Subject: Robotic cleaner for public pools, 200 a year

Dear design office,

We buy for a group of municipal swimming pools. Night staff now vacuum the floors by hand. We will tender for a corded robotic pool cleaner, 200 a year, and need a design that bidders can build.

It must clean a 25 x 12.5 m floor in two hours, down to 5 m of water (0.5 bar), on slopes up to 15 degrees, and hold 2 kg of wet dirt. One attendant must empty it without tools. With it open, a 12 mm test finger must not reach anything that spins. It must not mark tiles or liners. The water is chlorinated; a few pools use salt.

It is stored in lockers that take 600 x 600 mm and 500 mm of height, without the cable. Dry, it may weigh 20 kg. Staff are rough: they hoist it straight up still full of water (350 N), drag it along (300 N), lift one end (100 N) and tug the cable sideways where it joins the robot (100 N).

The poolside cabinets are bought separately. They give 24 V DC and 250 W continuous at the robot, with a signal pair, through a 19 mm floating cable. Its four-pole underwater plug mates with a socket that has an M25 x 1.5 thread. The plug's cable clamp is 38 mm above the socket's face. Everything electrical on the robot must be IP68.

Our ceiling is 7,500 euros a robot, with no more than 60,000 euros of tooling in all. The likely maker is a regional stainless and plastics workshop. It has no press for large mouldings, and two fitters for assembly.

Kind regards,
Purchasing, Municipal Pools

**Design reasoning**

**What the pool and the staff ask**

With 0.33 m between lanes, a 12.5 m pool needs 38 lanes of 25 m, or 950 m. At 12.5 m/min that takes 76 minutes, which leaves 44 for turns and missed strips. The hardest load is the hoist. Some 16 litres come up with the robot, so at 19.5 kg dry it pulls (19.5 + 16) x 9.81 = 348 N. The 2 kg of wet dirt can add nearly 20 N, which makes 368 N, 5% more than the 350 N asked.

**Grip on a 15 degree slope**

Two driven wheels would carry half the weight. With a friction of 0.5 on wet tile they hold 0.5 x 0.5 x cos 15 = 0.24 of the weight, but the slope takes 0.26. All four corners must drive. A toothed track on each side does that with one motor a side, and turns both rollers. Running the two sides at different speeds steers the robot. One motor for both sides would save a casing, but could not hold lanes.

The chassis is 450 mm wide, 505 mm over its corner guide rollers. Its brushes and foam rings span 358 mm. The locker would allow a wider body, but the time is already met and width adds mass.

**Drives that stay dry**

A motor inside each rear roller would save a belt. But a sealed casing 89 mm across its mouth leaves 3.7 mm a side in the roller's 96.4 mm bore, and no room for the 12 mm axle. So each gearmotor lies under the deck and drives the rear roller through a 9 mm belt, 32 to 48 teeth.

- Speed: 52 rpm x 32/48 x 36 teeth x 10 mm = 12.5 m/min.
- Pull: 3.3 N m x 1.5 / 0.0573 m = 86 N a side, 173 N in all. A 20 kg robot on the slope needs 51 N, and I allow 80 N for brushes, cable and water.
- Bearings: the peak of 6.4 N m pulls the belt with 251 N, 30.5 mm outside the outer of two 6001 bearings. That bearing takes 251 x 47.5 / 17 = 700 N, against a static rating of about 2.4 kN.

The casing is a hard-anodised aluminium cup that leads the motor's heat to the water. An acetal head carries bearings, lip seal and O-ring.

**Pump inside the filter**

Sand must climb from floor to filter. Two risers of 58 mm bore at about 1.6 m/s carry 30 m³/h. Against 0.085 bar that is 71 W of water power. At just over half efficiency the shaft needs 135 W, and the motor gives 0.5 N m at 2,850 rpm, or 149 W.

A pump lying beside the filter would take a strip of about 211 x 110 mm, nearly a third of the 306 mm filter plate. Upright in the middle, inside a 110 mm tube, it takes 13%. The bag keeps nearly 6 litres. The jet leaves straight up and presses the robot down with 1,000 x 0.00833² / 0.00419 = 17 N.

A cage and a vaned guard enclose the 68 mm propeller. Their widest ways in are about 9 mm between the bars and 11.3 mm at the guard's outer ring, so the 12 mm finger stays out. Rubber flaps over the risers keep dirt in when the robot is lifted.

**Sheet steel below, formed plastic above**

A moulded hull and cover would need large moulds and a large press. The tooling limit and the workshop rule out both. The chassis is a flat 3 mm deck of 316 stainless with two bent 1.5 mm side plates, which come off so that tracks and belts can be changed. The dome and the rim under it are vacuum formed in ASA, which needs only one-sided tools, draft and trimmed edges. Moulds are kept for repeated pieces: track wheels, core caps, brushes and tracks.

Turned acetal, routed HDPE and sawn PVC pipe suit 200 a year without tooling. Propeller and duct are sintered in nylon, since neither shape is worth a mould at this number.

Nuts and studs are clinched into deck and side plates, because welding would mark the polished faces. They must be harder than the sheet, so they are age-hardened A286, and the sheet is ordered annealed to 88 HRB at most.

**The way of a 350 N hoist**

The pull runs from the bail through the outlet and a 3 mm plate into the dome, and then through two catches to the deck. Each catch takes 175 N at its tongue, 34 mm inside the edge on which it tips. Its two pins hold 11 mm from that edge, so each pin and stud sees 175 x 34 / 11 / 2 = 270 N. Under the slot, the strip of dome skirt is 8.5 x 3.3 mm and bends to about 25 MPa, where ASA yields near 45. At 368 N all of these rise by 5%.

**What meets the wall**

Near the floor, tracks and brushes lead at both ends. The screw in each centre support lies 1.3 mm below the support's nose, 6 mm behind the tracks. The carrying handle, which leads at the rear, is acetal. At the sides the acetal guide rollers stand 2.5 mm outside their brackets.

**Leads and control**

The cable ends in a connector on a post at one deck corner. Its socket is the four-pole M25 x 1.5 asked for, with the top of the plug's clamp 38 mm above the face that seats on the post. An 8 mm lead runs down through the post to a sealed control box under the deck. Three 6 mm leads go on to the motors, with M12 plugs at the box and glands at the casings. The pump takes other contacts than the gearmotors, so plugs swapped between them close no circuit. Two tilt switches and the motor currents find the walls. The switches slope down by 25 degrees and close beyond that, well clear of the slope's 15.

**Putting it together and opening it**

Pump, drives and control box are closed and leak-tested at the bench. The pump drops in from above; box, drives and rollers go in from below. Tracks, belts and side plates follow from outside, then suction plate, rim, filter and dome. To empty the robot, two catches are swung open by hand, the dome lifts off, and the filter comes up by finger holes in its tube.

**Check against the brief**

- Floor in two hours: 76 minutes of driving. To be tested, since there is no encoder and lanes are measured by time and current.
- Slope: to be tested. The drives give 173 N against the 131 N allowed for. The brushes turn with the tracks and reach 5 mm below them, so their drag loads the motors but pushes the robot, and grip has to carry only slope, cable and water. I estimate that the robot displaces 11 litres, so at 19.5 kg it weighs 83 N in water, and the jet adds 17 N. At a friction of 0.5 that holds 0.5 x (83 x cos 15 + 17) = 49 N. The slope takes 83 x sin 15 = 21 N, and 0.7 m² of robot and cable, all of it broadside, take 0.5 x 1,000 x 1.2 x 0.7 x 0.208² = 18 N. If a wet slope shows less grip, tracks and brushes need a grippier rubber, which may cost wear or cleaning.
- 5 m depth: the round casing walls see 0.9 to 1.4 MPa. Flat ends, box lid and seals, and with them IP68, are to be tested.
- 2 kg of dirt: the bag has the room. Flow with a loaded bag is to be tested.
- Emptying without tools: met. The bag's band clamps open by hand too.
- Test finger: met at the propeller, 11.3 mm at the widest. Missed at the rollers, and at the pulleys and belts behind the side windows, which turn slowly in the open. The supply must be cut before the dome comes off. A magnet in the dome must therefore hold a sealed switch closed, so that lifting it stops all three motors; this costs another sealed lead into the control box. To be worked out are a place for the switch within the magnet's reach, its lead's way past the deck and into the box, and the circuit that cuts the motors.
- Marks on tiles: no steel leads at ends or sides. At an angle to a wall, the guide rollers lead up to about 27 degrees, and the tracks beyond. Just before that, a guide bracket with 10 mm corners would lead the roller by 0.4 mm; rounded to 15 mm, it stays 1.3 mm behind. To be tested.
- Size: met, 531 x 505 x 428 mm in a locker of 600 x 600 x 500 mm, with the float on its line laid on the dome's shoulder.
- Mass: the pieces add up to about 19.5 kg, with the deck that the hoist needs. That leaves only half a kilogram below the 20 allowed. To be weighed.
- Hoist at 350 N: to be tested. The catches hold: at 368 N their 4.3 mm tongues bend to about 22 MPa, where acetal yields near 65. But at 350 N a 2 mm deck would see about 210 MPa at its holes, against a yield of 230. The deck is therefore 3 mm, which costs 1.2 kg: a full hoist pulls 368 N, and I estimate 210 x 368 / 350 x (2 / 3)² = 98 MPa at the holes.
- Drag at 300 N: met, 150 N a screw and 300 x 108 / 4 / 1,340 = 6 MPa in the handle's bar. Its 7 mm tongues on the deck see about 20 MPa beside the screw holes, under a third of acetal's yield.
- One end lifted with 100 N: to be tested. The edge of a 2 mm deck might yield not far above 160 N. At 3 mm it bears 160 x (3 / 2)² = 360 N, which carries the dry robot's 191 N but still not the 368 N of a full one, so the handle is not for hoisting.
- Cable tug of 100 N: about 200 N on the worst post screw. A doubler spreads it; the sheet is to be tested.
- Supply: to be tested. At rated load the motors alone take (7 + 2 x 1.7) A x 24 V = 250 W, which leaves nothing for the control. The pump should need a little less than its rating; if the total still passes 250 W, the controller must slow it. Starts and jams draw more for a moment, up to (10 + 2 x 3.3) A x 24 V = 398 W at the current limits. The buyer must be asked whether the cabinets bear that; if not, the limits must come down.
- Chlorine and salt: the A286 parts resist less than 316, so in salt pools the robot must be rinsed after each run. The anodised casings can pit where their steel screws scratch them. How to insulate these screws is to be worked out, and then proved by a soak in salt water.
- Price and tooling: not costed. Formed covers, flat sheet and bar stock serve both. Before release, parts and moulds must be priced against 7,500 and 60,000 euros, and the assembly timed: the two fitters must finish nearly one robot a working day.

**Open points**

Not yet in the model that follows:
- The dome switch, which holds up its release.
- The insulation of the drive casings' screws.

design.py (build123d, millimetres) builds the pieces and their assembly, and ends with product, the parts list, where each made piece names the folder of its shop programs. Its other words: bodies: what moves as one, the first standing still; joins: how the copies of a body hold; joints: a tree, each at 0 in the pose drawn; stops: copies that meet at the end of a range; couples: gears, screws, belts and cables; followers: pushed along until they touch; rolls: how it runs on the floor; cables: drawn only; order: each copy with the way it comes from, and how far; show: about six seconds of the product at work; along: threaded on before the wire is fixed; limbs: a latch, tab or flap that bends as part of its piece; yearly: how many are made in a year; spec: the ratings, loads, sizes and flows of such a product; drives: what moves each axis; tools: tool points with their payload. Part 1 of 3:

FILE: design.py
"""Pool cleaner. X is travel, with the carrying handle at the rear (-X); +Y is the left side."""
import math
from functools import cache

from build123d import *


# Chassis: a polished deck, and two equal side plates whose bent flanges lie under its edges and come off for track and belt
WIDTH, SHEET, DECK_T, DECK_Z, BEND_R = 450, 1.5, 3, 138, 18.5
SIDE_Y = WIDTH / 2 - SHEET
UNDER_Z = DECK_Z - DECK_T
FLAT_Y, FLAT_Z = SIDE_Y - BEND_R, UNDER_Z - SHEET - BEND_R
FLANGE_Y, FLANGE_NOTCH = 185, (123, 160, 200.5)  # the notch clears the cable post's screws
DECK_END_X, DECK_NOSE_X = 178, 224
SKIRT_Z, SKIRT_X, CHEEK_Z, NOSE_R = 30, 150, 98, 18
WINDOW = [(83, SKIRT_Z), (86, 54), (102, 60), (68, FLAT_Z)]
WINDOW_ANGLE, WINDOW_R = 45, 12
VENT_X, VENT_W, VENT_Z, VENT_ANGLE = 158, 22, 102, 84
SIDE_SCREW = (169, 193)
EDGE_BREAK = 0.3  # the cut edges of deck and side plates that a hand meets are broken on the mill, and drawn square
CLEAR = {3: 3.4, 4: 4.5, 5: 5.5, 6: 6.6}
CLINCH_HOLE = {4: 5.4, 5: 6.4, 6: 8.7}
CLINCH_NECK = 0.9  # how far a clinch nut reaches into its sheet
PITCH = {3: 0.5, 4: 0.7, 5: 0.8, 6: 1.0}
TAP_DRILL = {3: 2.5, 4: 3.3, 5: 4.2, 6: 5.0}

# Rollers and tracks
AXLE_X, AXLE_Z = 190, 65
AXLE_D, AXLE_THREAD = 11.9, 16  # runs in 12 x 14 polymer bushes, tapped M6
TENSION, TENSION_OUT = 4, 1  # slots let each axle go 1 in and 3 out: the rear one tensions the belts, the front one the tracks
ROLLER_Y, WHEEL_Y = 9, 179
BRUSH_W, BRUSH_BASE, BRUSH_ROWS, BRUSH_FIN, WIDE_RINGS = 23, 2, 32, 2.2, 4
FOAM_D, FOAM_W = 126, 55
CORE_D, CORE_WALL, KEY_W, KEY_L = 100, 1.8, 8, 8
BRUSH_STRETCH, FOAM_STRETCH = 1, 1.5  # on the radius
WEB, HUB_D, SPIGOT_L, DRAFT, ROOT_R = 2.5, 19, 12, 0.6, 1
BUSH_D, BUSH_L, BUSH_FLANGE = 14, 12, 20  # the seats are reamed, since a drafted one would close the bush on the axle
TRACK_Y, TRACK_W, TRACK_R, TREAD_PITCH = 182, 37, 60, 20
TRACK_PITCH, TRACK_CORD, WHEEL_TEETH = 10, 1.2, 36  # teeth of the T10 form
CARCASS_W, CARCASS_T = 35, 0.7  # an endless polyester band on the pitch line carries the track's pull
TOOTH_W, TOOTH_H = 17.2, 2.4  # the teeth run between the wheels' webs and the idlers' flanges
WHEEL_R = WHEEL_TEETH * TRACK_PITCH / math.tau - TRACK_CORD
WHEEL_RIM, WHEEL_STEP, WHEEL_TOP, WHEEL_HUB = 26, 28, 40, 42
WHEEL_DRAIN_R, WHEEL_DRAIN_D, WHEEL_VENT_R, WHEEL_VENT_D = 22, 12, 41.7, 5  # the cores flood, and their air leaves at the top
WHEEL_RIBS, WHEEL_RIB, WHEEL_RIB_TOP, WHEEL_BORE = 6, 1.9, 38, 13  # the ribs lead the pull of belt and track to the bush
SUPPORT_T, SUPPORT_R = 15, 55
SUPPORT_WINDOW_D, SUPPORT_WINDOWS = 34, [(0, 31), (-31, 0), (0, -31)]  # between the core caps
SUPPORT_TOP, SUPPORT_SCREWS = (128, 214), (138, 160)  # a driver reaches both through the rim's mouth

BELT_PITCH, BELT_CORD, BELT_BACK, BELT_GROOVE, BELT_DEPTH = 5, 0.57, 1.7, 3.2, 2.1
BELT_Y, BELT_W, BELT_TEETH, PULLEY_TEETH, ROLLER_TEETH = 208, 9, 115, 32, 48
PULLEY_R = PULLEY_TEETH * BELT_PITCH / math.tau - BELT_CORD
ROLLER_PULLEY_R = ROLLER_TEETH * BELT_PITCH / math.tau - BELT_CORD
DRIVE_X, PULLEY_Y, PULLEY_FLANGE_D = -3, 197, 60
PULLEY_HUB_D, PULLEY_HUB, PULLEY_FACE, PULLEY_L, PULLEY_BORE, PULLEY_BORE_L = 24, 10, 21, 24, 10, 21
PULLEY_PIN_D, PULLEY_PIN_Z, PULLEY_SLOT, PULLEY_SLOT_L = 4, 5, 4.1, 7.5  # its slot slides over the shaft's pin, and the central screw keeps it on

# Inner frames, idlers and stub pins
FRAME_Y, FRAME_T, FRAME_X, FRAME_Z, FRAME_SCREWS = 167, 12, 121, 18, (-80, 0, 80)
SPACER_XS, SPACER_Z, SPACER_D = (93, 112), 44, 12
IDLER_X, IDLER_D, IDLER_FLANGE_D, IDLER_FLANGE = 55, 40, 44, 2.3  # they guide the track and back its lower run
IDLER_Z = AXLE_Z - WHEEL_R + TOOTH_H + IDLER_D / 2
PIN_D, PIN_L, PIN_HEAD_D, PIN_HEAD, PIN_THREAD = 7.9, 22, 13, 3, 13
PIN_HOLE, PIN_PLAY, PIN_SLOT = 8, 0.4, 1.5
PILOT_D, PILOT_L = 3.3, 20  # for 4.2 mm thread-forming screws

# Guide rollers
GUIDE_D, GUIDE_L, GUIDE_Y, GUIDE_TOP = 21, 34, 242, 74.5
GUIDE_POCKET, BRACKET_SLOT = 14, 2.5
BRACKET_T, BRACKET_W, BRACKET_HOLES, BRACKET_DROP = 2, 32, 18, 9
GUIDE_X = AXLE_X - BRACKET_HOLES / 2

# Sealed motor casings; drives and pump share the O-ring, the spigot and the motor flange
CASE_D, CASE_SEAT, CASE_SEAT_Z, CASE_RELIEF, CASE_RELIEF_Z = 89, 82, 8, 84.6, 11.6  # the O-ring passes the screw holes untouched, in the wide mouth
CASE_BODY_D, CASE_SHOULDER_Z, CASE_END_Y, CASE_FLOOR = 67, -8, 31, 6  # the drives' aluminium cups give 23 W each to the water for 15 K
HEAD_Y, HEAD_SPIGOT, HEAD_COLLAR, HEAD_L, HEAD_NOSE_D, HEAD_SCREW_R = 143, 21, 3, 53, 40, 33
GROOVE_Z, GROOVE_W, GROOVE_D, LOCK_Z, LOCK_ANGLES = 3, 4, 77.3, 16, (60, 180, 300)  # groove for a 76 x 3 O-ring
MOTOR_D, MOTOR_FLANGE_D, MOTOR_FLANGE, MOTOR_SCREW_R, GEARMOTOR_L, PUMP_MOTOR_L = 63, 78, 4, 35, 96, 120
MOTOR_SEAT = MOTOR_D + 0.3  # each motor slides in on thermal paste
BEARING_ZS, SEAL_L, SEAL_LEAD, SHAFT_START, SHAFT_PIN_Z, MOTOR_PILOT = (18, 35), 7, 1, 4, 11, 3
DRIVE_GLAND_R, DRIVE_GLAND_ANGLE = 22, 30
GASKET_T, GASKET_SEATED = 1.5, 1.2  # a rubber washer under every gland and socket
GEAR_RATIO, DRIVE_RPM, DRIVE_NM, DRIVE_PEAK_NM = 57.8, 52, 3.3, 6.4

# Pump: about 30 cubic metres an hour against 0.085 bar, for 135 W at the shaft
CAN_D, CAN_Z, CAN_MOUTH_Z, PUMP_HEAD_Z = 85, 113, 9, 250  # once unplugged it lifts out upward, with dome and filter off
CAN_FLANGE, CAN_FLANGE_R, CAN_SCREW_R = 100, 8, 60
PUMP_COLLAR_D, PUMP_COLLAR, PUMP_HEAD_L, PUMP_NOSE_D, PUMP_BEARING_Z, DUCT_SCREW_R = 100, 8, 46, 32, 29, 46.5
DUCT_Z = PUMP_HEAD_Z + HEAD_SPIGOT + PUMP_COLLAR
DUCT_BORE, DUCT_D, DUCT_FOOT_D, DUCT_MOUTH, DUCT_FOOT, DUCT_LIP, DUCT_SEAL = 70, 84, 104, 25, 3, 2, (36, 43)
CAGE_BARS, CAGE_BAR, DUCT_FINS, DUCT_FIN, DUCT_FIN_Z = 24, 2, 6, 2.4, 19  # the fins lead the filter in from 10 mm aside
GUARD_VANES, GUARD_VANE, GUARD_RING_R, GUARD_CAP_R, GUARD_H = 12, 1.4, 23, 8, 10  # with the dome off, cage and guard keep fingers from the propeller
HEAT_RING_D, HEAT_RING_FOOT, HEAT_RING_EDGE, HEAT_RING_HOLLOW = 81.6, 24, 1.5, (76, 14)  # leads the motor's 35 W of heat to the wet foot of the can
HEAT_SLEEVE_D, HEAT_RING_L = 69, 105  # its sleeve runs up the motor and keeps the case within 30 K of the water
PROP_D, PROP_Z, PROP_H, PROP_HUB_D, PROP_PITCH, PROP_BLADES, PUMP_RPM = 68, 305, 16, 18, 78, 4, 2850

# Suction plate, risers and filter
PAN_X, PAN_WALL, TROUGH_X, TROUGH_W, TROUGH_L, TROUGH_Z, PAN_SCREWS = 138, 2.2, 85, 74, 310, 38, (-100, -38, 38, 100)
DRAINS, DRAIN_D, DRAIN_STEM, DRAIN_PORT, DRAIN_PORT_R = [(132, 119), (132, -119)], 40, 6, 10, 12.5  # suction shuts them; they empty the dome as it is lifted
TROUGH_DRAFT, RISER_D, RISER_WALL, RISER_Y, RISER_SPIGOT_D = 6, 63, 2.5, 68, 61
RISERS = [(TROUGH_X, RISER_Y), (-TROUGH_X, -RISER_Y)]
RISER_HOLE, RISER_ENTRY, RISER_EDGE, RISER_SEAL = 64.5, 6, 1.5, (31.2, 41)  # the risers key the filter: turned wrong it stands on them, and the catches can't shut
FILTER_R, FILTER_T, FILTER_LEAD, BAG_T, BAG_TOP, BAG_CORNER = 153, 8, 3, 0.6, 252, 60
HEM_R, HEM_H, HEM_ANGLE, BAND_W, BAND_T = 151.5, 5.2, 30, 5, 0.6  # the bag's hem is clamped under the plate's flared edge, and can't slip up
TUBE_D, TUBE_WALL, TUBE_TOP, TUBE_EDGE = 110, 2.2, 305, 1  # the centre tube keeps the dirt in when the filter is lifted
TUBE_HOLES, TUBE_HOLE_D, TUBE_HOLE_Z = 10, 24, 282  # for the clean water, and for the fingers that lift the filter
FLAP_L, FLAP_W, FLAP_T, FLAP_TURN, STRIP_W, STRIP_OFFSET, STRIP_HOLES = 88, 72, 3, -30, 12, 46, 50
HOOP_D, HOOP_X, HOOP_Y, HOOP_R, HOOP_TURN, HOOP_THREAD, HOOP_TAIL = 5, 131, 64, 64, 135, 16, 4
HOOP_SLOT = 1  # each foot stands in a slot, which takes up the scatter of the bent hoop's span
HOLD_DOWN_D, HOLD_DOWN_THREAD = 12, 16  # two posts under the dome bear on the centre tube, and so keep the filter on its seals

# Control unit: it hangs under the deck with its lid up, and the water between them cools the lid
BOX_AT, BOX_GAP, BOX_L, BOX_W, BOX_H, BOX_WALL, BOX_FLOOR = (-86, 30), 10, 130, 72, 38, 10, 8
BOX_PORT_X, BOX_PORT_PITCH, SUPPLY_PORT_Z, PORT_THREAD = -7, 34, 18, 16  # M16 x 1.5 for the sockets, with room for a wrench
LID_T, BOX_CORNER_R, BOARD_CORNER_R, SOCKET_X, MOTOR_SOCKET_YS, SUPPLY_SOCKET_Y = 2, 6.5, 5, -9, (-40, -22, -4), 37
BOARD_L, BOARD_W, BOARD_T, BOARD_HOLES = 106, 50, 1.6, (97, 40)
TILT_X, TILT_Y, TILT_D, TILT_L, TILT_ANGLE = 2, 45.5, 5.2, 12, 25  # two ball switches slope down from the board, fore and aft; each closes as its end of the robot climbs a wall
PAD_AT, PAD_SIZE, PAD_T, PAD_SEATED = (-9, -7), (28, 76), 3.5, 3  # a gap pad leads the board's 8 W to the lid for 25 K
LID_CORD, LID_LAND, LID_GROOVE_W, LID_GROOVE = 2, 1, 2.6, 1.55  # groove for a 102 x 2 O-ring, inside the screws
SUPPLY_D, SUPPLY_Y, CLIP_XS, CLIP_T, CLIP_REACH = 8, 135, (70, 10), 0.8, 12  # the supply lead and its P-clips

# Black rim; its inner wall rises inside the dome and seals under the shoulder
RIM_R, RIM_Z, RIM_DRAFT = 204.5, 158, 3
RIM_WALL = 2.4  # formed from 4 mm sheet
TRIM = 0.1  # a trimmed edge stands off its seat by the saw's scatter
TUB_R, TUB_TOP_R, TUB_MOUTH_R, DOME_SEAL = 192, 178, 165, (166, 172)
FOAM_T, FOAM_SQUEEZE = 8, 2.6  # soft EPDM sponge, which a hand presses home with about 40 N
FOAM_SUNK = 0.8  # the seals are drawn unsqueezed, so far into their seats and the rest into the dome
RIM_KEY_R, RIM_KEY_D, RIM_KEY_TOP_D, RIM_KEY_H, RIM_KEY_ANGLE = 193, 14, 8, 8, 64.2  # clock the dome by its wings; on them it stands in the catches' way
RIB_R, RIB_H, RIB_LEAD, RIB_PLAY, RIB_ANGLES = 180, 15, 30, 0.4, (30, 54, 129, 147)  # these and their opposites centre the dome and back its skirt
RIM_SCREW_ANGLES = (60, 150, 240, 330)
BLOCK_L, BLOCK_W, BLOCK_SCREW_R = 28, 15, 181

# Dome
DOME_WALL = 3.3  # formed from 6 mm sheet
DOME_GAP = 0.7  # the dome floats on its seals, against the catches
SKIRT_R, SHOULDER_R, SHOULDER_Z, TIER_R = 199, 185, 261, 145
SKIRT_LEAN = (SKIRT_R - SHOULDER_R) / (SHOULDER_Z - RIM_Z)
TUB_Z = SHOULDER_Z - DOME_WALL - FOAM_T + FOAM_SQUEEZE
CROWN = [(138, 308), (116, 358), (62, 340)]
RECESS_Z, RECESS_R, CHANNEL_W, CHANNEL_END = 333, 64, 54, 120
WING_R, WING_Z, WING_X, WING_ROOT_X, WING_BLEND = 226, 168, 76, 95, 12
LATCH_Z, LATCH_H = 167.5, 6  # the catches' tongues pass through two slots in the skirt
LATCH_CUTTER_D, LATCH_CUTTER_R, LATCH_TRAVEL, LATCH_END_D, LATCH_ENDS = 40, 207.5, 7, 6.5, 39  # each is one pass of a disc cutter, with drilled ends against cracks
BLEED_D, BLEED_RS = 4, (103, 175)  # let the air out of crown and skirt as the robot sinks

# Outlet and bail
OUTLET_D, OUTLET_TOP, OUTLET_Z, OUTLET_SCREW_R = 76, 367, RECESS_Z - DOME_WALL, 57
DUCT_H = OUTLET_Z - FOAM_T + FOAM_SQUEEZE - DUCT_Z
TOP_PLATE_T = 3  # carries the bail's load to the dome
GRILLE_T, GRILLE_D, GRILLE_RINGS, GRILLE_SLOT, GRILLE_SPOKE = 2, 77, (13, 22.8, 32.6), 7.8, 3
BAIL_D, BAIL_TOP, BAIL_CORNER_R, BAIL_CORNER, BAIL_ARCH_R, LUG = 6, 428, 10, 60, 55, (16, 22)
BAIL_Y = (OUTLET_D + BAIL_D) / 2 + SHEET

# Dome catches, carrying handle and cable post
CATCH_ANGLES, CATCH_R, CATCH_PIN_R, CATCH_OUT_R, CATCH_H, CATCH_PINS = (138, 318), 208.5, 219, 230, 34, 56
TONGUE_R, TONGUE_W, TONGUE_LEAD = 191.5, 34, 1.5
FINGER_T, FINGER_ROOT, FINGER_GAP, DETENT_R, DETENT = 1.6, 5.5, 5.2, 1.2, 0.5  # the slot's outer wall springs, and clicks behind the keeper pin with 12 N
HANDLE_X, HANDLE_BAR, HANDLE_Z, HANDLE_TOP, HANDLE_STEP_X, HANDLE_SCREW = -276, 19, 121, 145, -229, (-210, 64)
HANDLE_SLEEVE_D, HANDLE_SLEEVE_L, HANDLE_HOLE, HANDLE_WASHER = 8, 9, 8.2, 1.6  # the sleeves pass the deck's holes and stand on the nuts
POST_AT, POST_D, POST_H, POST_CAP_D, POST_CAP = (145, 181), 44, 94, 48, 16
POST_CORE, POST_THREAD, POST_THREAD_L, POST_SCREW_R = 23.5, 25, 15, 17  # M25 x 1.5 for the connector
POST_BORE, POST_SPIGOT_D, POST_SPIGOT, POST_CORE_Z = 19, 24, 6, 3  # the spigot is the lead's grommet in the deck
DOUBLER, DOUBLER_T = (124.5, 158.5, 176, 145, 183, 200), 2  # three x and three y of the plate that spreads a pull on the cable
CABLE_D, FLOAT_D, FLOAT_EYE_R, FLOAT_EYE_D, LINE_D = 19, 75, 6, 5, 2
FLOAT_AT, LINE_Y = (-290, 130, 520), 10

LOW = (Align.CENTER, Align.CENTER, Align.MIN)
HIGH = (Align.CENTER, Align.CENTER, Align.MAX)
SIDES = {"left": 1, "right": -1}
ENDS = {"front": 1, "rear": -1}
CORNERS = [(end, side) for end in (1, -1) for side in (1, -1)]


def polar(r, angle):
    return r * math.cos(math.radians(angle)), r * math.sin(math.radians(angle))


def outline(points):
    """A face through (x, y) corners; a third number rounds that corner."""
    with BuildSketch(mode=Mode.PRIVATE) as shape:
        with BuildLine():
            Polyline(*[p[:2] for p in points], close=True)
        make_face()
        for x, y, *radius in points:
            if radius and radius[0] > 0:
                fillet(shape.vertices().sort_by_distance((x, y, 0))[0], radius[0])
    return shape.sketch


def turned(points, mode=Mode.ADD):
    """Revolves an (r, z) outline about Z."""
    revolve(Plane.XZ * outline(points), Axis.Z, mode=mode)


def bore(d, depth, at=(0, 0, 0), along=(0, 0, 1)):
    """A hole that starts at a point and runs along a direction."""
    add(Solid.make_cylinder(d / 2, depth, Plane(at, z_dir=along)), mode=Mode.SUBTRACT)


def tapped(size, depth, at, along):
    """A blind metric thread, with its core hole drilled three pitches further."""
    bore(size, depth, at, along)
    bore(TAP_DRILL[size], depth + 3 * PITCH[size], at, along)


# ---------------------------------------------------------------- dome, rim and outlet
def inset_section(points, inset):
    """Half of a section that is symmetric about Z, moved in by inset."""
    whole = outline([*points, *[(-p[0], *p[1:]) for p in reversed(points)]])
    if inset:
        whole = offset(whole, -inset, kind=Kind.INTERSECTION, mode=Mode.PRIVATE)
    return Plane.XZ * split(whole, Plane.YZ, keep=Keep.TOP, mode=Mode.PRIVATE)


def keyhole(radius, width, length):
    with BuildSketch(mode=Mode.PRIVATE) as shape:
        Circle(radius)
        Rectangle(length, width, align=(Align.MAX, Align.CENTER))
        fillet(shape.vertices().filter_by(lambda v: -radius < v.X < 0), 12 + RECESS_R - radius)
    return shape.sketch


@cache
def dome_form(inset):
    """The dome as a solid that runs on below its trimmed edge: inset 0 is its outside, DOME_WALL its inside."""
    foot = RIM_Z - 20
    with BuildPart(mode=Mode.PRIVATE) as recess:
        with BuildSketch(Plane.XY.offset(RECESS_Z - inset)):
            add(keyhole(RECESS_R + 3 + inset, CHANNEL_W + 6 + 2 * inset, 2 * RECESS_R + 40))
        extrude(amount=40, taper=-4)
        fillet(recess.edges().group_by(Axis.Z)[0], 2.5 + inset)
    with BuildPart(mode=Mode.PRIVATE) as wing:
        revolve(inset_section([(WING_R + 1.5, foot), (WING_R, WING_Z, 12), (SHOULDER_R - 3.5, SHOULDER_Z - 2)], inset), Axis.Z)
        flare = (WING_ROOT_X - WING_X) / 38
        with BuildSketch(Plane.XY.offset(foot - 1)):
            half = [(WING_ROOT_X + 3 + 30 * flare - inset * math.hypot(1, flare), 145), (WING_ROOT_X + 3 - 65 * flare - inset * math.hypot(1, flare), 240)]
            add(outline([*half, *[(-x, y) for x, y in reversed(half)]]))
        extrude(amount=SHOULDER_Z - foot - 3 - inset, taper=6, mode=Mode.INTERSECT)
        fillet(wing.edges().filter_by(lambda e: e.center().Y > 165 and abs(e.center().X) > 50 and foot + 5 < e.center().Z < SHOULDER_Z - 10), 7 - inset)
    with BuildPart(mode=Mode.PRIVATE) as form:
        flank, crest, dish = CROWN
        revolve(inset_section([(SKIRT_R + 20 * SKIRT_LEAN, foot), (SHOULDER_R, SHOULDER_Z, 9), (TIER_R, SHOULDER_Z, 6), (*flank, 130), (*crest, 20), (dish[0] - 20, dish[1] - 5)], inset), Axis.Z)
        add(recess.part, mode=Mode.SUBTRACT)
        lip = form.edges(Select.NEW)
        fillet(lip, 5 - inset)
        with PolarLocations(0, 2):
            add(wing.part)
        fillet(form.edges(Select.NEW).filter_by(lambda e: e.center().Z > RIM_Z), WING_BLEND + inset)
    return form.part


OUTLET_SCREWS_AT = [(0, side * OUTLET_SCREW_R) for side in (1, -1)]
LATCH_END_HOLES = [Rot(Z=angle) * Pos(SKIRT_R, way * LATCH_ENDS / 2, LATCH_Z + LATCH_H / 2) * Rot(Y=-90) for angle in CATCH_ANGLES for way in (1, -1)]
BLEEDS_AT = [(0, side * r) for r in BLEED_RS for side in (1, -1)]


def make_dome():
    with BuildPart() as part:
        add(dome_form(0))
        split(bisect_by=Plane.XY.offset(RIM_Z + DOME_GAP))
        add(dome_form(DOME_WALL), mode=Mode.SUBTRACT)
        bore(OUTLET_D + 1, 20, (0, 0, RECESS_Z - 10))
        for x, y in OUTLET_SCREWS_AT:
            bore(CLEAR[4], 20, (x, y, RECESS_Z - 10))
        for x, y in BLEEDS_AT:
            bore(BLEED_D, OUTLET_TOP - TUB_Z, (x, y, TUB_Z))
        with BuildSketch(Plane.XY.offset(LATCH_Z)):
            with PolarLocations(LATCH_CUTTER_R, 2, CATCH_ANGLES[0]):
                SlotCenterToCenter(LATCH_TRAVEL, LATCH_CUTTER_D, rotation=90)
        extrude(amount=LATCH_H, mode=Mode.SUBTRACT)
        for place in LATCH_END_HOLES:
            bore(LATCH_END_D, 3 * DOME_WALL, place.position, place.z_axis.direction)
    return part.part


def rim_radius(z):
    return RIM_R - (z - DECK_Z) * math.tan(math.radians(RIM_DRAFT))


def rim_form(inset):
    """The rim as a solid that runs on below its trimmed edge: inset 0 is its outside, RIM_WALL its inside."""
    foot = DECK_Z - 20
    with BuildPart(mode=Mode.PRIVATE) as form:
        revolve(inset_section([(rim_radius(foot), foot), (rim_radius(RIM_Z), RIM_Z, 5), (TUB_R, RIM_Z, 2), (TUB_TOP_R, TUB_Z, 6)], inset), Axis.Z)
        root, top = RIM_KEY_D / 2 - inset, RIM_Z + RIM_KEY_H - inset
        key = outline([(0, RIM_Z - 6), (root, RIM_Z - 6), (root, RIM_Z), (RIM_KEY_TOP_D / 2 - 0.7 * inset, top, 3 - inset), (0, top)])
        x, y = polar(RIM_KEY_R, RIM_KEY_ANGLE)
        with GridLocations(2 * x, 2 * y, 2, 2):
            add(revolve(Plane.XZ * key, Axis.Z, mode=Mode.PRIVATE))
        r, top = SKIRT_R - DOME_WALL - RIB_PLAY - RIB_R - inset, RIM_Z + RIB_H + RIB_LEAD
        rib = outline([(0, RIM_Z - 6), (r + 6 * SKIRT_LEAN, RIM_Z - 6), (r - RIB_H * SKIRT_LEAN, RIM_Z + RIB_H), (4 - inset, top), (0, top)])
        with Locations([polar(RIB_R, angle + turn) for angle in RIB_ANGLES for turn in (0, 180)]):
            add(revolve(Plane.XZ * rib, Axis.Z, mode=Mode.PRIVATE))
    return form.part


def rim_screw_seat(angle):
    """The plane on the rim's outside that a screw head bears on."""
    z = DECK_Z + BLOCK_W / 2
    return Plane((*polar(rim_radius(z), angle), z), z_dir=(*polar(1, angle), math.tan(math.radians(RIM_DRAFT))))


def make_rim():
    with BuildPart() as part:
        add(rim_form(0))
        split(bisect_by=Plane.XY.offset(DECK_Z + TRIM))
        add(rim_form(RIM_WALL), mode=Mode.SUBTRACT)
        bore(2 * TUB_MOUTH_R, 20, (0, 0, TUB_Z - 10))
        for seat in map(rim_screw_seat, RIM_SCREW_ANGLES):
            bore(CLEAR[4], 6, seat.origin + seat.z_dir, -seat.z_dir)
    return part.part


BLOCK_R = rim_radius(DECK_Z + BLOCK_W / 2) - RIM_WALL - 0.15


def make_rim_block():
    """Origin: the middle of the end that bears on the rim's inside."""
    slant = math.tan(math.radians(RIM_DRAFT))
    with BuildPart() as part:
        with BuildSketch(Plane.XZ):
            add(outline([(-BLOCK_L, -BLOCK_W / 2), (slant * BLOCK_W / 2, -BLOCK_W / 2), (-slant * BLOCK_W / 2, BLOCK_W / 2), (-BLOCK_L, BLOCK_W / 2)]))
        extrude(amount=BLOCK_W / 2, both=True)
        tapped(4, 12, (1, 0, slant * (BLOCK_R + 1 - rim_radius(DECK_Z + BLOCK_W / 2))), (-1, 0, -slant))
        bore(4, BLOCK_W, (BLOCK_SCREW_R - BLOCK_R, 0, -BLOCK_W / 2))
    return part.part


def seal_flat(inner, outer):
    with BuildSketch() as flat:
        Circle(outer)
        Circle(inner, mode=Mode.SUBTRACT)
    return flat.sketch


def make_dome_seal():
    return plate(seal_flat(*DOME_SEAL), FOAM_T)


def make_duct_seal():
    return plate(seal_flat(*DUCT_SEAL), FOAM_T)


def make_riser_seal():
    return plate(seal_flat(*RISER_SEAL), FOAM_T)


def top_plate_flat():
    with BuildSketch() as flat:
        add(keyhole(RECESS_R, CHANNEL_W, CHANNEL_END + 5))
        Circle(CHANNEL_END, mode=Mode.INTERSECT)
        fillet(flat.vertices().group_by(Axis.X)[0], 3)
        Circle(OUTLET_D / 2 + 0.15, mode=Mode.SUBTRACT)
        with Locations(OUTLET_SCREWS_AT):
            Circle(CLEAR[4] / 2, mode=Mode.SUBTRACT)
    return flat.sketch


def plate(flat, thickness):
    with BuildPart() as part:
        extrude(flat, thickness, dir=(0, 0, 1))
    return part.part


def make_top_plate():
    return plate(top_plate_flat(), TOP_PLATE_T)


def make_outlet():
    with BuildPart() as part:
        Cylinder(OUTLET_D / 2, OUTLET_TOP - GRILLE_T - OUTLET_Z, align=LOW)
        Hole(OUTLET_D / 2 - SHEET)
    return part.part


def grille_flat():
    with BuildSketch() as slots:
        for radius in reversed(GRILLE_RINGS):
            Circle(radius + GRILLE_SLOT / 2)
            Circle(radius - GRILLE_SLOT / 2, mode=Mode.SUBTRACT)
        with PolarLocations(0, 2, 45, 180):
            Rectangle(GRILLE_D, GRILLE_SPOKE, mode=Mode.SUBTRACT)
        fillet(slots.vertices(), 1)
    with BuildSketch() as flat:
        Circle(GRILLE_D / 2)
        add(slots.sketch, mode=Mode.SUBTRACT)
    return flat.sketch


def make_grille():
    return plate(grille_flat(), GRILLE_T)


def bail_lug_flat():
    with BuildSketch() as flat:
        RectangleRounded(*LUG, 3)
    return flat.sketch


def make_bail_lug():
    return plate(bail_lug_flat(), SHEET)


def bail_steps():
    """Straight lengths, and (angle, radius) of the bends between them."""
    corner = math.radians(BAIL_CORNER)
    slope = (BAIL_Y - BAIL_CORNER_R * (1 - math.cos(corner)) - BAIL_ARCH_R * math.cos(corner)) / math.sin(corner)
    rise = BAIL_CORNER_R * math.sin(corner) + slope * math.cos(corner) + BAIL_ARCH_R * (1 - math.sin(corner))
    leg = BAIL_TOP - BAIL_D / 2 - rise - RECESS_Z - TOP_PLATE_T
    return [leg, (BAIL_CORNER, BAIL_CORNER_R), slope, (180 - 2 * BAIL_CORNER, BAIL_ARCH_R), slope, (BAIL_CORNER, BAIL_CORNER_R), leg]


def arch(d, half_span, steps):
    """A rod that rises at -X, bends over and comes down at +X."""
    with BuildPart() as part:
        with BuildLine(mode=Mode.PRIVATE) as path:
            at, way = Vector(-half_span, 0), Vector(0, 1)
            for step in steps:
                edge = JernArc(at, way, step[1], -step[0]) if isinstance(step, tuple) else Line(at, at + way * step)
                at, way = edge @ 1, edge % 1
        with BuildSketch():
            with Locations((-half_span, 0)):
                Circle(d / 2)
        sweep(path=Plane.XZ * path.wire())
    return part.part


def make_bail():
    return arch(BAIL_D, BAIL_Y, bail_steps())


HOLD_DOWN_L = OUTLET_Z - TUBE_TOP


def make_hold_down():
    """Origin: the end that is the nut of an outlet screw."""
    with BuildPart() as part:
        turned([(0, 0), *barrel_profile(HOLD_DOWN_D, HOLD_DOWN_L, 0.5), (0, HOLD_DOWN_L)])
        tapped(4, HOLD_DOWN_THREAD, (0, 0, 0), (0, 0, 1))
    return part.part


TONGUE_Z, TONGUE_X, CATCH_SEAT = LATCH_Z + 0.2 - DECK_Z, TONGUE_R - CATCH_PIN_R, PIN_L - 0.2
CATCH_OPEN, CATCH_POCKET, CATCH_SLOT, CATCH_SLOT_ARC = 36.5, 14.5, 8.4, 20
FINGER_R = CATCH_PINS + CATCH_SLOT / 2
FINGER_CLEAR = FINGER_R - FINGER_GAP - 0.5  # beyond this the catch is no higher than the seat of the keeper's head


def catch_plan(tongue):
    """Origin: the pivot. X points away from the dome's centre."""
    centre = (-CATCH_PIN_R, CATCH_PINS / 2)
    with BuildSketch(mode=Mode.PRIVATE) as plan:
        out, end = CATCH_OUT_R - CATCH_PIN_R, FINGER_R + FINGER_T
        add(outline([(-20, -16), (out, -8, 6), (out, end, 3), (-20, end)]))
        with Locations(centre):
            Circle(CATCH_R, mode=Mode.SUBTRACT)
        fillet(plan.vertices().sort_by(Axis.Y)[0], 5)
        if tongue:
            with Locations((TONGUE_X / 2, CATCH_PINS / 2)):
                RectangleRounded(-TONGUE_X, TONGUE_W, 3)
            fillet(plan.vertices(Select.LAST).filter_by(lambda v: abs((Vector(v) - Vector(centre)).length - CATCH_R) < 0.01), 4.5)
    return plan.sketch


def pivot_slot(radius, start, arc, width):
    with BuildSketch(mode=Mode.PRIVATE) as slot:
        with BuildLine(mode=Mode.PRIVATE) as way:
            CenterArc((0, 0), radius, start, arc)
        SlotArc(way.edge(), width)
    return slot.sketch


def keeper_slot(width):
    return pivot_slot(CATCH_PINS, 90 + math.degrees((CATCH_SLOT - PIN_D) / 2 / CATCH_PINS), CATCH_SLOT_ARC, width)


def finger_gap():
    """Runs on past the slot's end, and frees the finger to its root."""
    radius = FINGER_R - FINGER_GAP / 2
    root = math.degrees(math.asin(FINGER_ROOT / radius))
    return pivot_slot(radius, 90 - root, 2 * root, FINGER_GAP)


def detent_slot():
    """The keeper's slot with the finger's bump, which touches the pin when the catch is shut."""
    touch = PIN_D / 2 + DETENT_R
    radius = CATCH_PINS + touch - DETENT
    bump = polar(radius, 90 + math.degrees(math.acos((radius ** 2 + CATCH_PINS ** 2 - touch ** 2) / (2 * radius * CATCH_PINS))))
    with BuildSketch(mode=Mode.PRIVATE) as slot:
        add([keeper_slot(CATCH_SLOT), finger_gap()])
        with Locations(bump):
            Circle(DETENT_R, mode=Mode.SUBTRACT)
        fillet(slot.vertices().sort_by_distance((*bump, 0))[:2], FINGER_GAP / 2)
    return slot.sketch


def make_catch():
    with BuildPart() as part:
        extrude(catch_plan(False), TONGUE_Z, dir=(0, 0, 1))
        extrude(Pos(Z=TONGUE_Z) * catch_plan(True), CATCH_H - TONGUE_Z, dir=(0, 0, 1))
        with BuildSketch(Plane.XZ):
            add(outline([(TONGUE_X, TONGUE_Z), (TONGUE_X + TONGUE_LEAD, TONGUE_Z), (TONGUE_X, TONGUE_Z + TONGUE_LEAD)]))
        extrude(amount=-CATCH_PINS, mode=Mode.SUBTRACT)
        with Locations((0, 0, CATCH_H)):
            CounterBoreHole(PIN_HOLE / 2, CATCH_POCKET / 2, CATCH_H - CATCH_SEAT)
        extrude(detent_slot(), CATCH_H, dir=(0, 0, 1), mode=Mode.SUBTRACT)
        extrude(Pos(Z=CATCH_SEAT) * keeper_slot(CATCH_POCKET), CATCH_H, dir=(0, 0, 1), mode=Mode.SUBTRACT)
        with Locations((0, FINGER_CLEAR, CATCH_SEAT)):
            Box(CATCH_PINS, CATCH_POCKET, CATCH_H, align=(Align.CENTER, Align.MIN, Align.MIN), mode=Mode.SUBTRACT)
    return part.part


# ---------------------------------------------------------------- chassis and what it carries
BEND_MID = BEND_R + SHEET / 2
CATCH_PINS_AT = [tuple((Rot(Z=angle) * Pos(CATCH_PIN_R, way * CATCH_PINS / 2)).position)[:2] for angle in CATCH_ANGLES for way in (-1, 1)]
CAN_SCREWS_AT = [polar(CAN_SCREW_R, 45 + 90 * k) for k in range(4)]
FRAME_SCREWS_AT = [(x, side * (FRAME_Y + FRAME_T / 2)) for side in (1, -1) for x in FRAME_SCREWS]
SUPPORT_SCREWS_AT = [(end * x, 0) for end in (1, -1) for x in SUPPORT_SCREWS]
BLOCK_SCREWS_AT = [polar(BLOCK_SCREW_R, angle) for angle in RIM_SCREW_ANGLES]
HANDLE_SCREWS_AT = [(HANDLE_SCREW[0], side * HANDLE_SCREW[1]) for side in (1, -1)]
POST_SCREWS = [polar(POST_SCREW_R, 60 + 90 * k) for k in range(4)]
POST_SCREWS_AT = [(POST_AT[0] + x, POST_AT[1] + y) for x, y in POST_SCREWS]
SPACERS_AT = [(end * x, SPACER_Z) for end in (1, -1) for x in SPACER_XS]
SIDE_SCREWS_AT = [(end * SIDE_SCREW[0], side * SIDE_SCREW[1]) for end, side in CORNERS]
TENSION_SLOTS_AT = [(x + math.copysign(TENSION_OUT, x), y) for x, y in SUPPORT_SCREWS_AT]
CLIP_STUDS_AT = [(x, SUPPLY_Y + CLIP_REACH) for x in CLIP_XS]
BOX_FEET = [(side * (BOX_W / 2 - 6), end * (BOX_L / 2 - 6)) for end, side in CORNERS]
BOX_FEET_AT = [(BOX_AT[0] + x, BOX_AT[1] + y) for x, y in BOX_FEET]


def deck_flat():
    holes = [(CAN_D + 1.5, [(0, 0)]), (CLINCH_HOLE[4], CAN_SCREWS_AT), (4, CLIP_STUDS_AT), (RISER_HOLE, RISERS), (POST_SPIGOT_D + 0.6, [POST_AT]),
             (CLEAR[4], FRAME_SCREWS_AT + BLOCK_SCREWS_AT + POST_SCREWS_AT + SIDE_SCREWS_AT),
             (5, CATCH_PINS_AT), (CLEAR[5], BOX_FEET_AT), (CLINCH_HOLE[6], HANDLE_SCREWS_AT), (DRAIN_STEM, DRAINS)]
    with BuildSketch() as flat:
        with BuildLine():
            for end in (1, -1):
                ThreePointArc((end * DECK_END_X, -FLAT_Y), (end * DECK_NOSE_X, 0), (end * DECK_END_X, FLAT_Y))
                Line((-DECK_END_X, end * FLAT_Y), (DECK_END_X, end * FLAT_Y))
        make_face()
        for d, places in holes:
            with Locations(places):
                Circle(d / 2, mode=Mode.SUBTRACT)
        with Locations(DRAINS), PolarLocations(DRAIN_PORT_R, 6):
            Circle(DRAIN_PORT / 2, mode=Mode.SUBTRACT)
        with Locations(TENSION_SLOTS_AT):
            SlotCenterToCenter(TENSION, CLEAR[4], mode=Mode.SUBTRACT)
    return flat.sketch


def make_deck():
    return plate(deck_flat(), DECK_T)


def doubler_flat():
    x0, x1, x2, y0, y1, y2 = DOUBLER
    with BuildSketch() as flat:
        add(outline([(x0, y0, 8), (x2, y0, 8), (x2, y1, 3), (x1, y1, 5), (x1, y2, 4), (x0, y2, 4)]))
        for d, places in ((POST_SPIGOT_D + 0.6, [POST_AT]), (CLEAR[4], POST_SCREWS_AT)):
            with Locations(places):
                Circle(d / 2, mode=Mode.SUBTRACT)
    return flat.sketch


def make_doubler():
    return plate(doubler_flat(), DOUBLER_T)


def flange_flat():
    """What lies under the deck of the left side plate."""
    start, end, y = FLANGE_NOTCH
    with BuildSketch() as flat:
        add(outline([(-DECK_END_X, FLAT_Y), (-DECK_END_X, FLANGE_Y, 3), (start, FLANGE_Y, 3), (start, y, 3), (end, y, 3), (end, FLANGE_Y, 3), (DECK_END_X, FLANGE_Y, 3), (DECK_END_X, FLAT_Y)][::-1]))
        with Locations(SIDE_SCREWS_AT[::2]):
            Circle(CLINCH_HOLE[4] / 2, mode=Mode.SUBTRACT)
    return flat.sketch


def cheek_flat():
    """One side below the bend, as (x, z): two cheeks with the window between them."""
    with BuildSketch() as flat:
        foot, step, widest, top = WINDOW
        nose = [(AXLE_X + NOSE_R, AXLE_Z - NOSE_R + 4, NOSE_R - 2), (AXLE_X + NOSE_R, AXLE_Z + 8, NOSE_R)]
        add(outline([(*foot, 3), (SKIRT_X, SKIRT_Z, 30), *nose, (DECK_END_X, CHEEK_Z, 20), (DECK_END_X, FLAT_Z), top, (*widest, 5), (*step, 3)]))
        for d, at in [(CLINCH_HOLE[5], (AXLE_X - BRACKET_HOLES, AXLE_Z)), *[(CLEAR[5], (x, SPACER_Z)) for x in SPACER_XS]]:
            with Locations(at):
                Circle(d / 2, mode=Mode.SUBTRACT)
        with Locations((AXLE_X + TENSION_OUT, AXLE_Z)):
            SlotCenterToCenter(TENSION, CLEAR[6], mode=Mode.SUBTRACT)
        mirror(about=Plane.YZ)
    return flat.sketch


def bend_plane(angle):
    """A plane through the axis of the left bend that looks out at an angle above the horizontal, its Y running up round the bend."""
    return Plane((0, FLAT_Y, FLAT_Z), x_dir=(-1, 0, 0), z_dir=(0, *polar(1, angle)))


def make_side_plate():
    lead = 11  # a cut through the bend is square to the sheet so many degrees before its end
    reach = BEND_MID * math.sin(math.radians(lead))
    with BuildPart() as part:
        extrude(Plane.XZ.offset(-WIDTH / 2) * cheek_flat(), SHEET, dir=(0, -1, 0))
        with BuildSketch(Plane.YZ):
            with Locations((FLAT_Y, FLAT_Z)):
                Circle(BEND_R + SHEET)
                Circle(BEND_R, mode=Mode.SUBTRACT)
                Rectangle(2 * BEND_R, 2 * BEND_R, align=Align.MIN, mode=Mode.INTERSECT)
        extrude(amount=DECK_END_X, both=True)
        with BuildSketch(bend_plane(WINDOW_ANGLE - lead)):
            half = WINDOW[-1][0]
            add(outline([(-half, -14), (half, -14), (half, reach, WINDOW_R), (-half, reach, WINDOW_R)]))
        extrude(amount=2 * BEND_R, mode=Mode.SUBTRACT)
        with BuildSketch(bend_plane(VENT_ANGLE - lead)):
            with Locations((-VENT_X, reach - VENT_W / 2)):
                Circle(VENT_W / 2)
                Rectangle(VENT_W, 9, align=(Align.CENTER, Align.MAX))
        extrude(amount=2 * BEND_R, mode=Mode.SUBTRACT)
        with BuildSketch(bend_plane(0)):
            with Locations((-VENT_X, VENT_Z + VENT_W / 2 - FLAT_Z)):
                Circle(VENT_W / 2)
                Rectangle(VENT_W, 16, align=(Align.CENTER, Align.MIN))
        extrude(amount=2 * BEND_R, mode=Mode.SUBTRACT)
        extrude(Pos(Z=UNDER_Z) * flange_flat(), SHEET, dir=(0, 0, -1))
    return part.part


HANDLE_EDGE_R = 4


def handle_plan():
    x, y = HANDLE_SCREW
    half = HANDLE_BAR / 2
    points = [(HANDLE_X, y - 2, 24), (x + half + 1, y + half + 1, half - 1), (x + half + 1, y - half, half - 1), (HANDLE_X + HANDLE_BAR, y - HANDLE_BAR, 10)]
    return outline([*points, *[(px, -py, r) for px, py, r in reversed(points)]])


def make_handle():
    with BuildPart() as part:
        extrude(Pos(Z=HANDLE_Z) * handle_plan(), HANDLE_TOP - HANDLE_Z, dir=(0, 0, 1))
        fillet(part.edges().filter_by(Axis.Z, reverse=True), HANDLE_EDGE_R)
        with Locations((HANDLE_STEP_X, 0, DECK_Z)):
            Box(60, 200, 30, align=(Align.MIN, Align.CENTER, Align.MAX), mode=Mode.SUBTRACT)
        for x, y in HANDLE_SCREWS_AT:
            bore(HANDLE_HOLE, 20, (x, y, DECK_Z))
    return part.part


def post_profile():
    r, cap, spigot = POST_D / 2, POST_CAP_D / 2, POST_SPIGOT_D / 2
    return [(spigot - 0.5, -POST_SPIGOT), (spigot, 0.5 - POST_SPIGOT), (spigot, 0), (r - 0.5, 0), (r, 0.5), (r, POST_H - POST_CAP - 2), (cap, POST_H - POST_CAP), (cap, POST_H - 4), (cap - 4, POST_H)]


def make_post():
    r, core = POST_BORE / 2, POST_CORE / 2
    with BuildPart() as part:
        turned([(r + 1, -POST_SPIGOT), *post_profile(), (core, POST_H), (core, POST_CORE_Z), (r, POST_CORE_Z - 0.6 * (core - r)), (r, 1 - POST_SPIGOT)])
        bore(POST_THREAD, POST_THREAD_L, (0, 0, POST_H), (0, 0, -1))
        for x, y in POST_SCREWS:
            tapped(4, 12, (x, y, 0), (0, 0, 1))
    return part.part


BRACKET_REACH = GUIDE_Y - WIDTH / 2


def make_guide_bracket():
    """Origin: on the chassis side, level with the axle. Y points outward."""
    top, t = GUIDE_TOP - AXLE_Z, BRACKET_T
    with BuildPart() as part:
        with BuildSketch(Plane.YZ):
            add(outline([(0, -BRACKET_DROP), (t, -BRACKET_DROP), (t, top, t), (BRACKET_REACH + 8, top), (BRACKET_REACH + 8, top + t), (0, top + t, 2 * t)]))
        extrude(amount=BRACKET_W / 2, both=True)
        fillet(part.edges().filter_by(Axis.Y).group_by(Axis.Z)[0], 6)
        fillet(part.edges().filter_by(Axis.Z).group_by(Axis.Y)[-1], 15)  # keeps the steel behind the roller at every angle to a wall, until the track leads
        with BuildSketch(Plane.XZ):
            with GridLocations(BRACKET_HOLES, 0, 2, 1):
                SlotCenterToCenter(BRACKET_SLOT, CLEAR[6])
        extrude(amount=-t, mode=Mode.SUBTRACT)
        bore(CLEAR[5], t, (0, BRACKET_REACH, top))
    return part.part


def stub_pin_profile():
    r, head = PIN_D / 2, PIN_HEAD_D / 2
    return [(r - 0.3, 0), (r, 0.3), (r, PIN_L), (head, PIN_L), (head, PIN_L + PIN_HEAD - 0.5), (head - 0.5, PIN_L + PIN_HEAD)]


def make_stub_pin():
    with BuildPart() as part:
        turned([(0, 0), *stub_pin_profile(), (0, PIN_L + PIN_HEAD)])
        tapped(5, PIN_THREAD, (0, 0, 0), (0, 0, 1))
        with Locations((0, 0, PIN_L + PIN_HEAD)):
            Box(PIN_HEAD_D + 2, PIN_SLOT, PIN_SLOT, align=HIGH, mode=Mode.SUBTRACT)
    return part.part


def barrel_profile(d, length, edge):
    return [(d / 2 - edge, 0), (d / 2, edge), (d / 2, length - edge), (d / 2 - edge, length)]


def make_guide_roller():
    with BuildPart() as part:
        turned([(PIN_HOLE / 2, 0), *barrel_profile(GUIDE_D, GUIDE_L, 2), (PIN_HOLE / 2, GUIDE_L)])
        bore(GUIDE_POCKET, GUIDE_L, (0, 0, PIN_L - PIN_PLAY))
    return part.part


IDLER_L = PIN_L - PIN_PLAY


def idler_profile():
    r, flange, z = IDLER_D / 2, IDLER_FLANGE_D / 2, IDLER_L - IDLER_FLANGE
    return [(r - 1, 0), (r, 1), (r, z), (flange - 0.5, z), (flange, z + 0.5), (flange, IDLER_L - 0.5), (flange - 0.5, IDLER_L)]


def make_idler():
    with BuildPart() as part:
        turned([(PIN_HOLE / 2, 0), *idler_profile(), (PIN_HOLE / 2, IDLER_L)])
    return part.part


SPACER_L = SIDE_Y - FRAME_Y - FRAME_T


def make_spacer():
    with BuildPart() as part:
        sleeve(CLEAR[5], SPACER_D, SPACER_L, 0.5)
    return part.part


def make_box_spacer():
    with BuildPart() as part:
        sleeve(CLEAR[5], SPACER_D, BOX_GAP, 0.5)
    return part.part


HEAD_SCREWS = [polar(HEAD_SCREW_R, angle) for angle in (30, 150, 210, 330)]
FRAME_FORK, FRAME_CORNER, FRAME_WINDOW = HEAD_NOSE_D + 0.4, 8, (83, 82, 54)  # the drive unit drops out of the fork
FRAME_HOLES = [(DRIVE_X + x, AXLE_Z + y) for x, y in HEAD_SCREWS] + [(IDLER_X, IDLER_Z), (-IDLER_X, IDLER_Z)]

def frame_plan():
    """Drawn flat: Y is the height above the floor."""
    with BuildSketch(mode=Mode.PRIVATE) as plan:
        add(outline([(-FRAME_X, FRAME_Z, FRAME_CORNER), (FRAME_X, FRAME_Z, FRAME_CORNER), (FRAME_X, UNDER_Z, FRAME_CORNER), (-FRAME_X, UNDER_Z, FRAME_CORNER)]))
        with Locations((DRIVE_X, 0)):
            SlotCenterToCenter(2 * AXLE_Z, FRAME_FORK, rotation=90, mode=Mode.SUBTRACT)
        fillet(plan.vertices(Select.LAST).group_by(Axis.Y)[0], 3)
        x, z, size = FRAME_WINDOW
        with Locations((x, z), (-x, z)):
            RectangleRounded(size, size, FRAME_CORNER, mode=Mode.SUBTRACT)
    return plan.sketch


def make_frame():
    with BuildPart() as part:
        with BuildSketch():
            add(frame_plan())
            for d, places in ((CLEAR[5], FRAME_HOLES), (5, SPACERS_AT)):
                with Locations(places):
                    Circle(d / 2, mode=Mode.SUBTRACT)
        extrude(amount=FRAME_T)
        for x in FRAME_SCREWS:
            bore(PILOT_D, PILOT_L, (x, UNDER_Z, FRAME_T / 2), (0, -1, 0))
        for x in PAN_SCREWS:
            bore(PILOT_D, PILOT_L, (x, FRAME_Z, FRAME_T / 2), (0, 1, 0))
    return part.part


SUPPORT_BORE, LOCK_THREAD_R = 12, 24
LOCK_SCREW_L, LOCK_SINK_D, LOCK_SINK = 45, 10.5, 5  # the head lies sunk in the nose, so that no steel meets the pool's wall


def support_plan():
    """Origin: the axle. X points to the robot's end, Y up."""
    top = UNDER_Z - AXLE_Z
    corners = [(x - AXLE_X, top) for x in SUPPORT_TOP]
    touch = [polar(SUPPORT_R, math.degrees(math.atan2(y, x) + way * math.acos(SUPPORT_R / math.hypot(x, y)))) for (x, y), way in zip(corners, (1, -1))]
    with BuildSketch(mode=Mode.PRIVATE) as plan:
        with BuildLine():
            Polyline(touch[0], *corners, touch[1])
            ThreePointArc(touch[1], (0, -SUPPORT_R), touch[0])
        make_face()
    return plan.sketch


def make_support():
    with BuildPart() as part:
        extrude(Pos(Z=-SUPPORT_T / 2) * support_plan(), SUPPORT_T, dir=(0, 0, 1))
        Hole(SUPPORT_BORE / 2)
        with Locations(SUPPORT_WINDOWS):
            Hole(SUPPORT_WINDOW_D / 2)
        for d, depth in ((LOCK_SINK_D, LOCK_SINK), (CLEAR[5], SUPPORT_R - LOCK_THREAD_R), (5, SUPPORT_R)):
            bore(d, depth, (SUPPORT_R, 0, 0), (-1, 0, 0))
        with Locations(Plane((SUPPORT_R - LOCK_SINK, 0, 0), z_dir=(-1, 0, 0))):
            Cone(LOCK_SINK_D / 2, 0, 0.3 * LOCK_SINK_D, align=LOW, mode=Mode.SUBTRACT)
        for x in SUPPORT_SCREWS:
            bore(PILOT_D, PILOT_L, (x - AXLE_X, UNDER_Z - AXLE_Z, 0), (0, -1, 0))
    return part.part


# ---------------------------------------------------------------- rollers and tracks
def make_axle():
    with BuildPart() as part:
        turned([(0, -SIDE_Y), *[(r, z - SIDE_Y) for r, z in barrel_profile(AXLE_D, 2 * SIDE_Y, 0.8)], (0, SIDE_Y)])
        for way in (1, -1):
            tapped(6, AXLE_THREAD, (0, 0, way * SIDE_Y), (0, 0, -way))
    return part.part


SLOPE = math.tan(math.radians(DRAFT))
CORE_BORE = CORE_D - 2 * CORE_WALL
CORE_L = WHEEL_Y - ROLLER_Y - WEB
SPIGOT_R = CORE_BORE / 2 - 0.15  # room for the pipe's scatter and a gap-filling cement


def drafted_ring(inner, outer, z0, z1):
    """A wall that stands on z0 with these radii and thins toward z1."""
    run = abs(z1 - z0) * SLOPE
    turned([(inner, z0), (outer, z0), (outer - run, z1), (inner + run, z1)])


def core_spigot():
    """The spigot under a web that is cemented into the core tube, with its lead-in."""
    turned([(SPIGOT_R - WEB, 0), (SPIGOT_R, 0), (SPIGOT_R, -3), (SPIGOT_R - 0.09, 1 - SPIGOT_L), (SPIGOT_R - 0.8, -SPIGOT_L), (SPIGOT_R - WEB + 0.2, -SPIGOT_L)])


def wall_roots(part, z, inner, outer):
    """The round edges at a height, between two radii."""
    return part.edges().filter_by(GeomType.CIRCLE).filter_by(lambda e: abs(e.arc_center.Z - z) < 0.01 and inner < e.radius < outer)


def drain_holes():
    with Locations(Pos(Z=-1)):
        for r, d in ((WHEEL_DRAIN_R, WHEEL_DRAIN_D), (WHEEL_VENT_R, WHEEL_VENT_D)):
            with PolarLocations(r, WHEEL_RIBS, 180 / WHEEL_RIBS):
                Cylinder(d / 2, WEB + 2, align=LOW, mode=Mode.SUBTRACT)


def belt_groove(radius):
    """One HTD 5M tooth gap on the +X side of a pulley."""
    with BuildSketch(mode=Mode.PRIVATE) as gap:
        with Locations((radius - BELT_DEPTH + 3, 0)):
            SlotOverall(6, BELT_GROOVE)
    return gap.sketch


def make_track_wheel(reamed=True):
    """Origin: the inner face of the web. It carries the track's sprocket and the belt's pulley."""
    track_gap = outline([(WHEEL_R - 2.6, -1.9), (WHEEL_R + 1, -3.6), (WHEEL_R + 1, 3.6), (WHEEL_R - 2.6, 1.9)])
    with BuildPart() as part:
        turned([(0, 0), (TRACK_R, 0), (TRACK_R, WEB), (0, WEB)])
        drafted_ring(WHEEL_R - 4.1, WHEEL_R, WEB, WHEEL_RIM)
        with PolarLocations(0, WHEEL_TEETH):
            add(Solid.extrude_taper(Pos(Z=WEB) * track_gap.face(), (0, 0, WHEEL_RIM), -DRAFT), mode=Mode.SUBTRACT)
        drafted_ring(ROLLER_PULLEY_R - 3.6, ROLLER_PULLEY_R + (WHEEL_STEP - WEB) * SLOPE, WEB, WHEEL_TOP)
        with PolarLocations(0, ROLLER_TEETH):
            add(Solid.extrude_taper(Pos(Z=WHEEL_STEP) * belt_groove(ROLLER_PULLEY_R).face(), (0, 0, WHEEL_TOP - WHEEL_STEP + 1), -DRAFT), mode=Mode.SUBTRACT)
        turned([(0, WEB), (HUB_D / 2 + 0.3, WEB), (HUB_D / 2 - 0.3, WHEEL_HUB), (0, WHEEL_HUB)])
        turned([(0, 0), (WHEEL_BORE / 2, 0), (BUSH_D / 2 - 0.1, WHEEL_HUB), (0, WHEEL_HUB)], Mode.SUBTRACT)
        core_spigot()
        with BuildSketch():
            with PolarLocations(CORE_D / 2 - 1.5, 2):
                Rectangle(2.6, KEY_W - 0.2)
        extrude(amount=0.5 - KEY_L, taper=1)
        fillet(wall_roots(part, WEB, BUSH_D / 2, WHEEL_R - 4) + wall_roots(part, 0, HUB_D, SPIGOT_R - 1), ROOT_R)
        with BuildSketch(Plane.XY.offset(WEB)):
            start, end = HUB_D / 2 - 1.5, ROLLER_PULLEY_R - 2.6
            with PolarLocations((start + end) / 2, WHEEL_RIBS):
                Rectangle(end - start, WHEEL_RIB)
        extrude(amount=WHEEL_RIB_TOP - WEB, taper=DRAFT)
        flanks = part.faces(Select.LAST).filter_by(GeomType.PLANE).filter_by(lambda f: abs(f.normal_at().Z) < 0.1)
        fillet(flanks.edges().filter_by(lambda e: e.center().Z < WHEEL_RIB_TOP - 0.1), 0.8 * ROOT_R)
        drain_holes()
        if reamed:
            bore(BUSH_D, BUSH_L, (0, 0, WHEEL_HUB), (0, 0, -1))
    return part.part


def make_core():
    with BuildPart() as part:
        Cylinder(CORE_D / 2, CORE_L, align=LOW)
        Hole(CORE_BORE / 2)
        with Locations((0, 0, CORE_L)):
            Box(CORE_D + 2, KEY_W, KEY_L, align=HIGH, mode=Mode.SUBTRACT)
    return part.part


def make_core_cap(reamed=True):
    with BuildPart() as part:
        turned([(0, 0), (CORE_D / 2, 0), (CORE_D / 2, WEB), (0, WEB)])
        core_spigot()
        turned([(0, 0), (HUB_D / 2 + 0.2, 0), (HUB_D / 2, WEB - BUSH_L), (0, WEB - BUSH_L)])
        turned([(0, WEB), (BUSH_D / 2 - 0.1, WEB), (BUSH_D / 2 - 0.3, WEB - BUSH_L), (0, WEB - BUSH_L)], Mode.SUBTRACT)
        fillet(wall_roots(part, 0, BUSH_D / 2, SPIGOT_R - 1), ROOT_R)
        drain_holes()
        if reamed:
            Hole(BUSH_D / 2)
    return part.part


def make_brush():
    """Two staggered rows of fins on a band that is stretched over the core."""
    base = CORE_D / 2 + BRUSH_BASE
    with BuildPart() as part:
        Cylinder(base, BRUSH_W)
        for way in (1, -1):
            with BuildSketch():
                with PolarLocations((AXLE_Z + base - 2) / 2, BRUSH_ROWS, 90 * (1 - way) / BRUSH_ROWS):
                    SlotOverall(AXLE_Z - base + 2, BRUSH_FIN)
            extrude(amount=way * (BRUSH_W / 2 - 1))
        Hole(CORE_D / 2 - BRUSH_STRETCH)
    return part.part


def make_foam_ring():
    with BuildPart() as part:
        Cylinder(FOAM_D / 2, FOAM_W, align=LOW)
        Hole(CORE_D / 2 - FOAM_STRETCH)
    return part.part


def loop(rear, front, span):
    """The outline round two wheels: the rear one at the origin, the front one at +X."""
    slant = math.degrees(math.acos((rear - front) / span))
    (ax, ay), (bx, by) = polar(rear, slant), polar(front, slant)
    with BuildLine(mode=Mode.PRIVATE) as line:
        ThreePointArc((-rear, 0), polar(rear, -(180 + slant) / 2), (ax, -ay))
        Line((ax, -ay), (span + bx, -by))
        ThreePointArc((span + bx, -by), (span + front, 0), (span + bx, by))
        Line((span + bx, by), (ax, ay))
        ThreePointArc((ax, ay), polar(rear, (180 + slant) / 2), (-rear, 0))
    return Wire(line.edges())


def stations(path, count):
    """Even places round a loop from its rearmost point, each with X pointing inward."""
    places = []
    for k in range(count):
        at, way = path.position_at(k / count), path.tangent_at(k / count)
        places.append(Location(at, math.degrees(math.atan2(way.Y, way.X)) + 90))
    return places


def make_carcass():
    """It stands in the mould on the track's inboard edge."""
    span, cord = 2 * AXLE_X, WHEEL_R + TRACK_CORD
    with BuildPart() as part:
        with BuildSketch(Plane.XY.offset(-TRACK_W / 2)):
            outer, inner = (loop(cord + more, cord + more, span) for more in (CARCASS_T / 2, -CARCASS_T / 2))
            add(Face(outer, [inner]))
        extrude(amount=CARCASS_W)
    return part.part


def make_track():
    span, cord = 2 * AXLE_X, WHEEL_R + TRACK_CORD
    path = loop(cord, cord, span)
    tooth = outline([(TRACK_CORD - 0.5, -2.85), (TRACK_CORD + TOOTH_H, -1.5), (TRACK_CORD + TOOTH_H, 1.5), (TRACK_CORD - 0.5, 2.85)])
    with BuildPart() as part:
        with BuildSketch():
            add(Face(loop(TRACK_R, TRACK_R, span), [loop(WHEEL_R, WHEEL_R, span)]))
            with Locations([place * Pos(cord - TRACK_R, 0) for place in stations(path, round(path.length / TREAD_PITCH))]):
                Rectangle(1.6, 2, mode=Mode.SUBTRACT)
        extrude(amount=TRACK_W / 2, both=True)
        with BuildSketch(Plane.XY.offset(-TRACK_W / 2)):
            with Locations(stations(path, round(path.length / TRACK_PITCH))):
                add(tooth)
        extrude(amount=TOOTH_W)
        add(make_carcass(), mode=Mode.SUBTRACT)
    return part.part
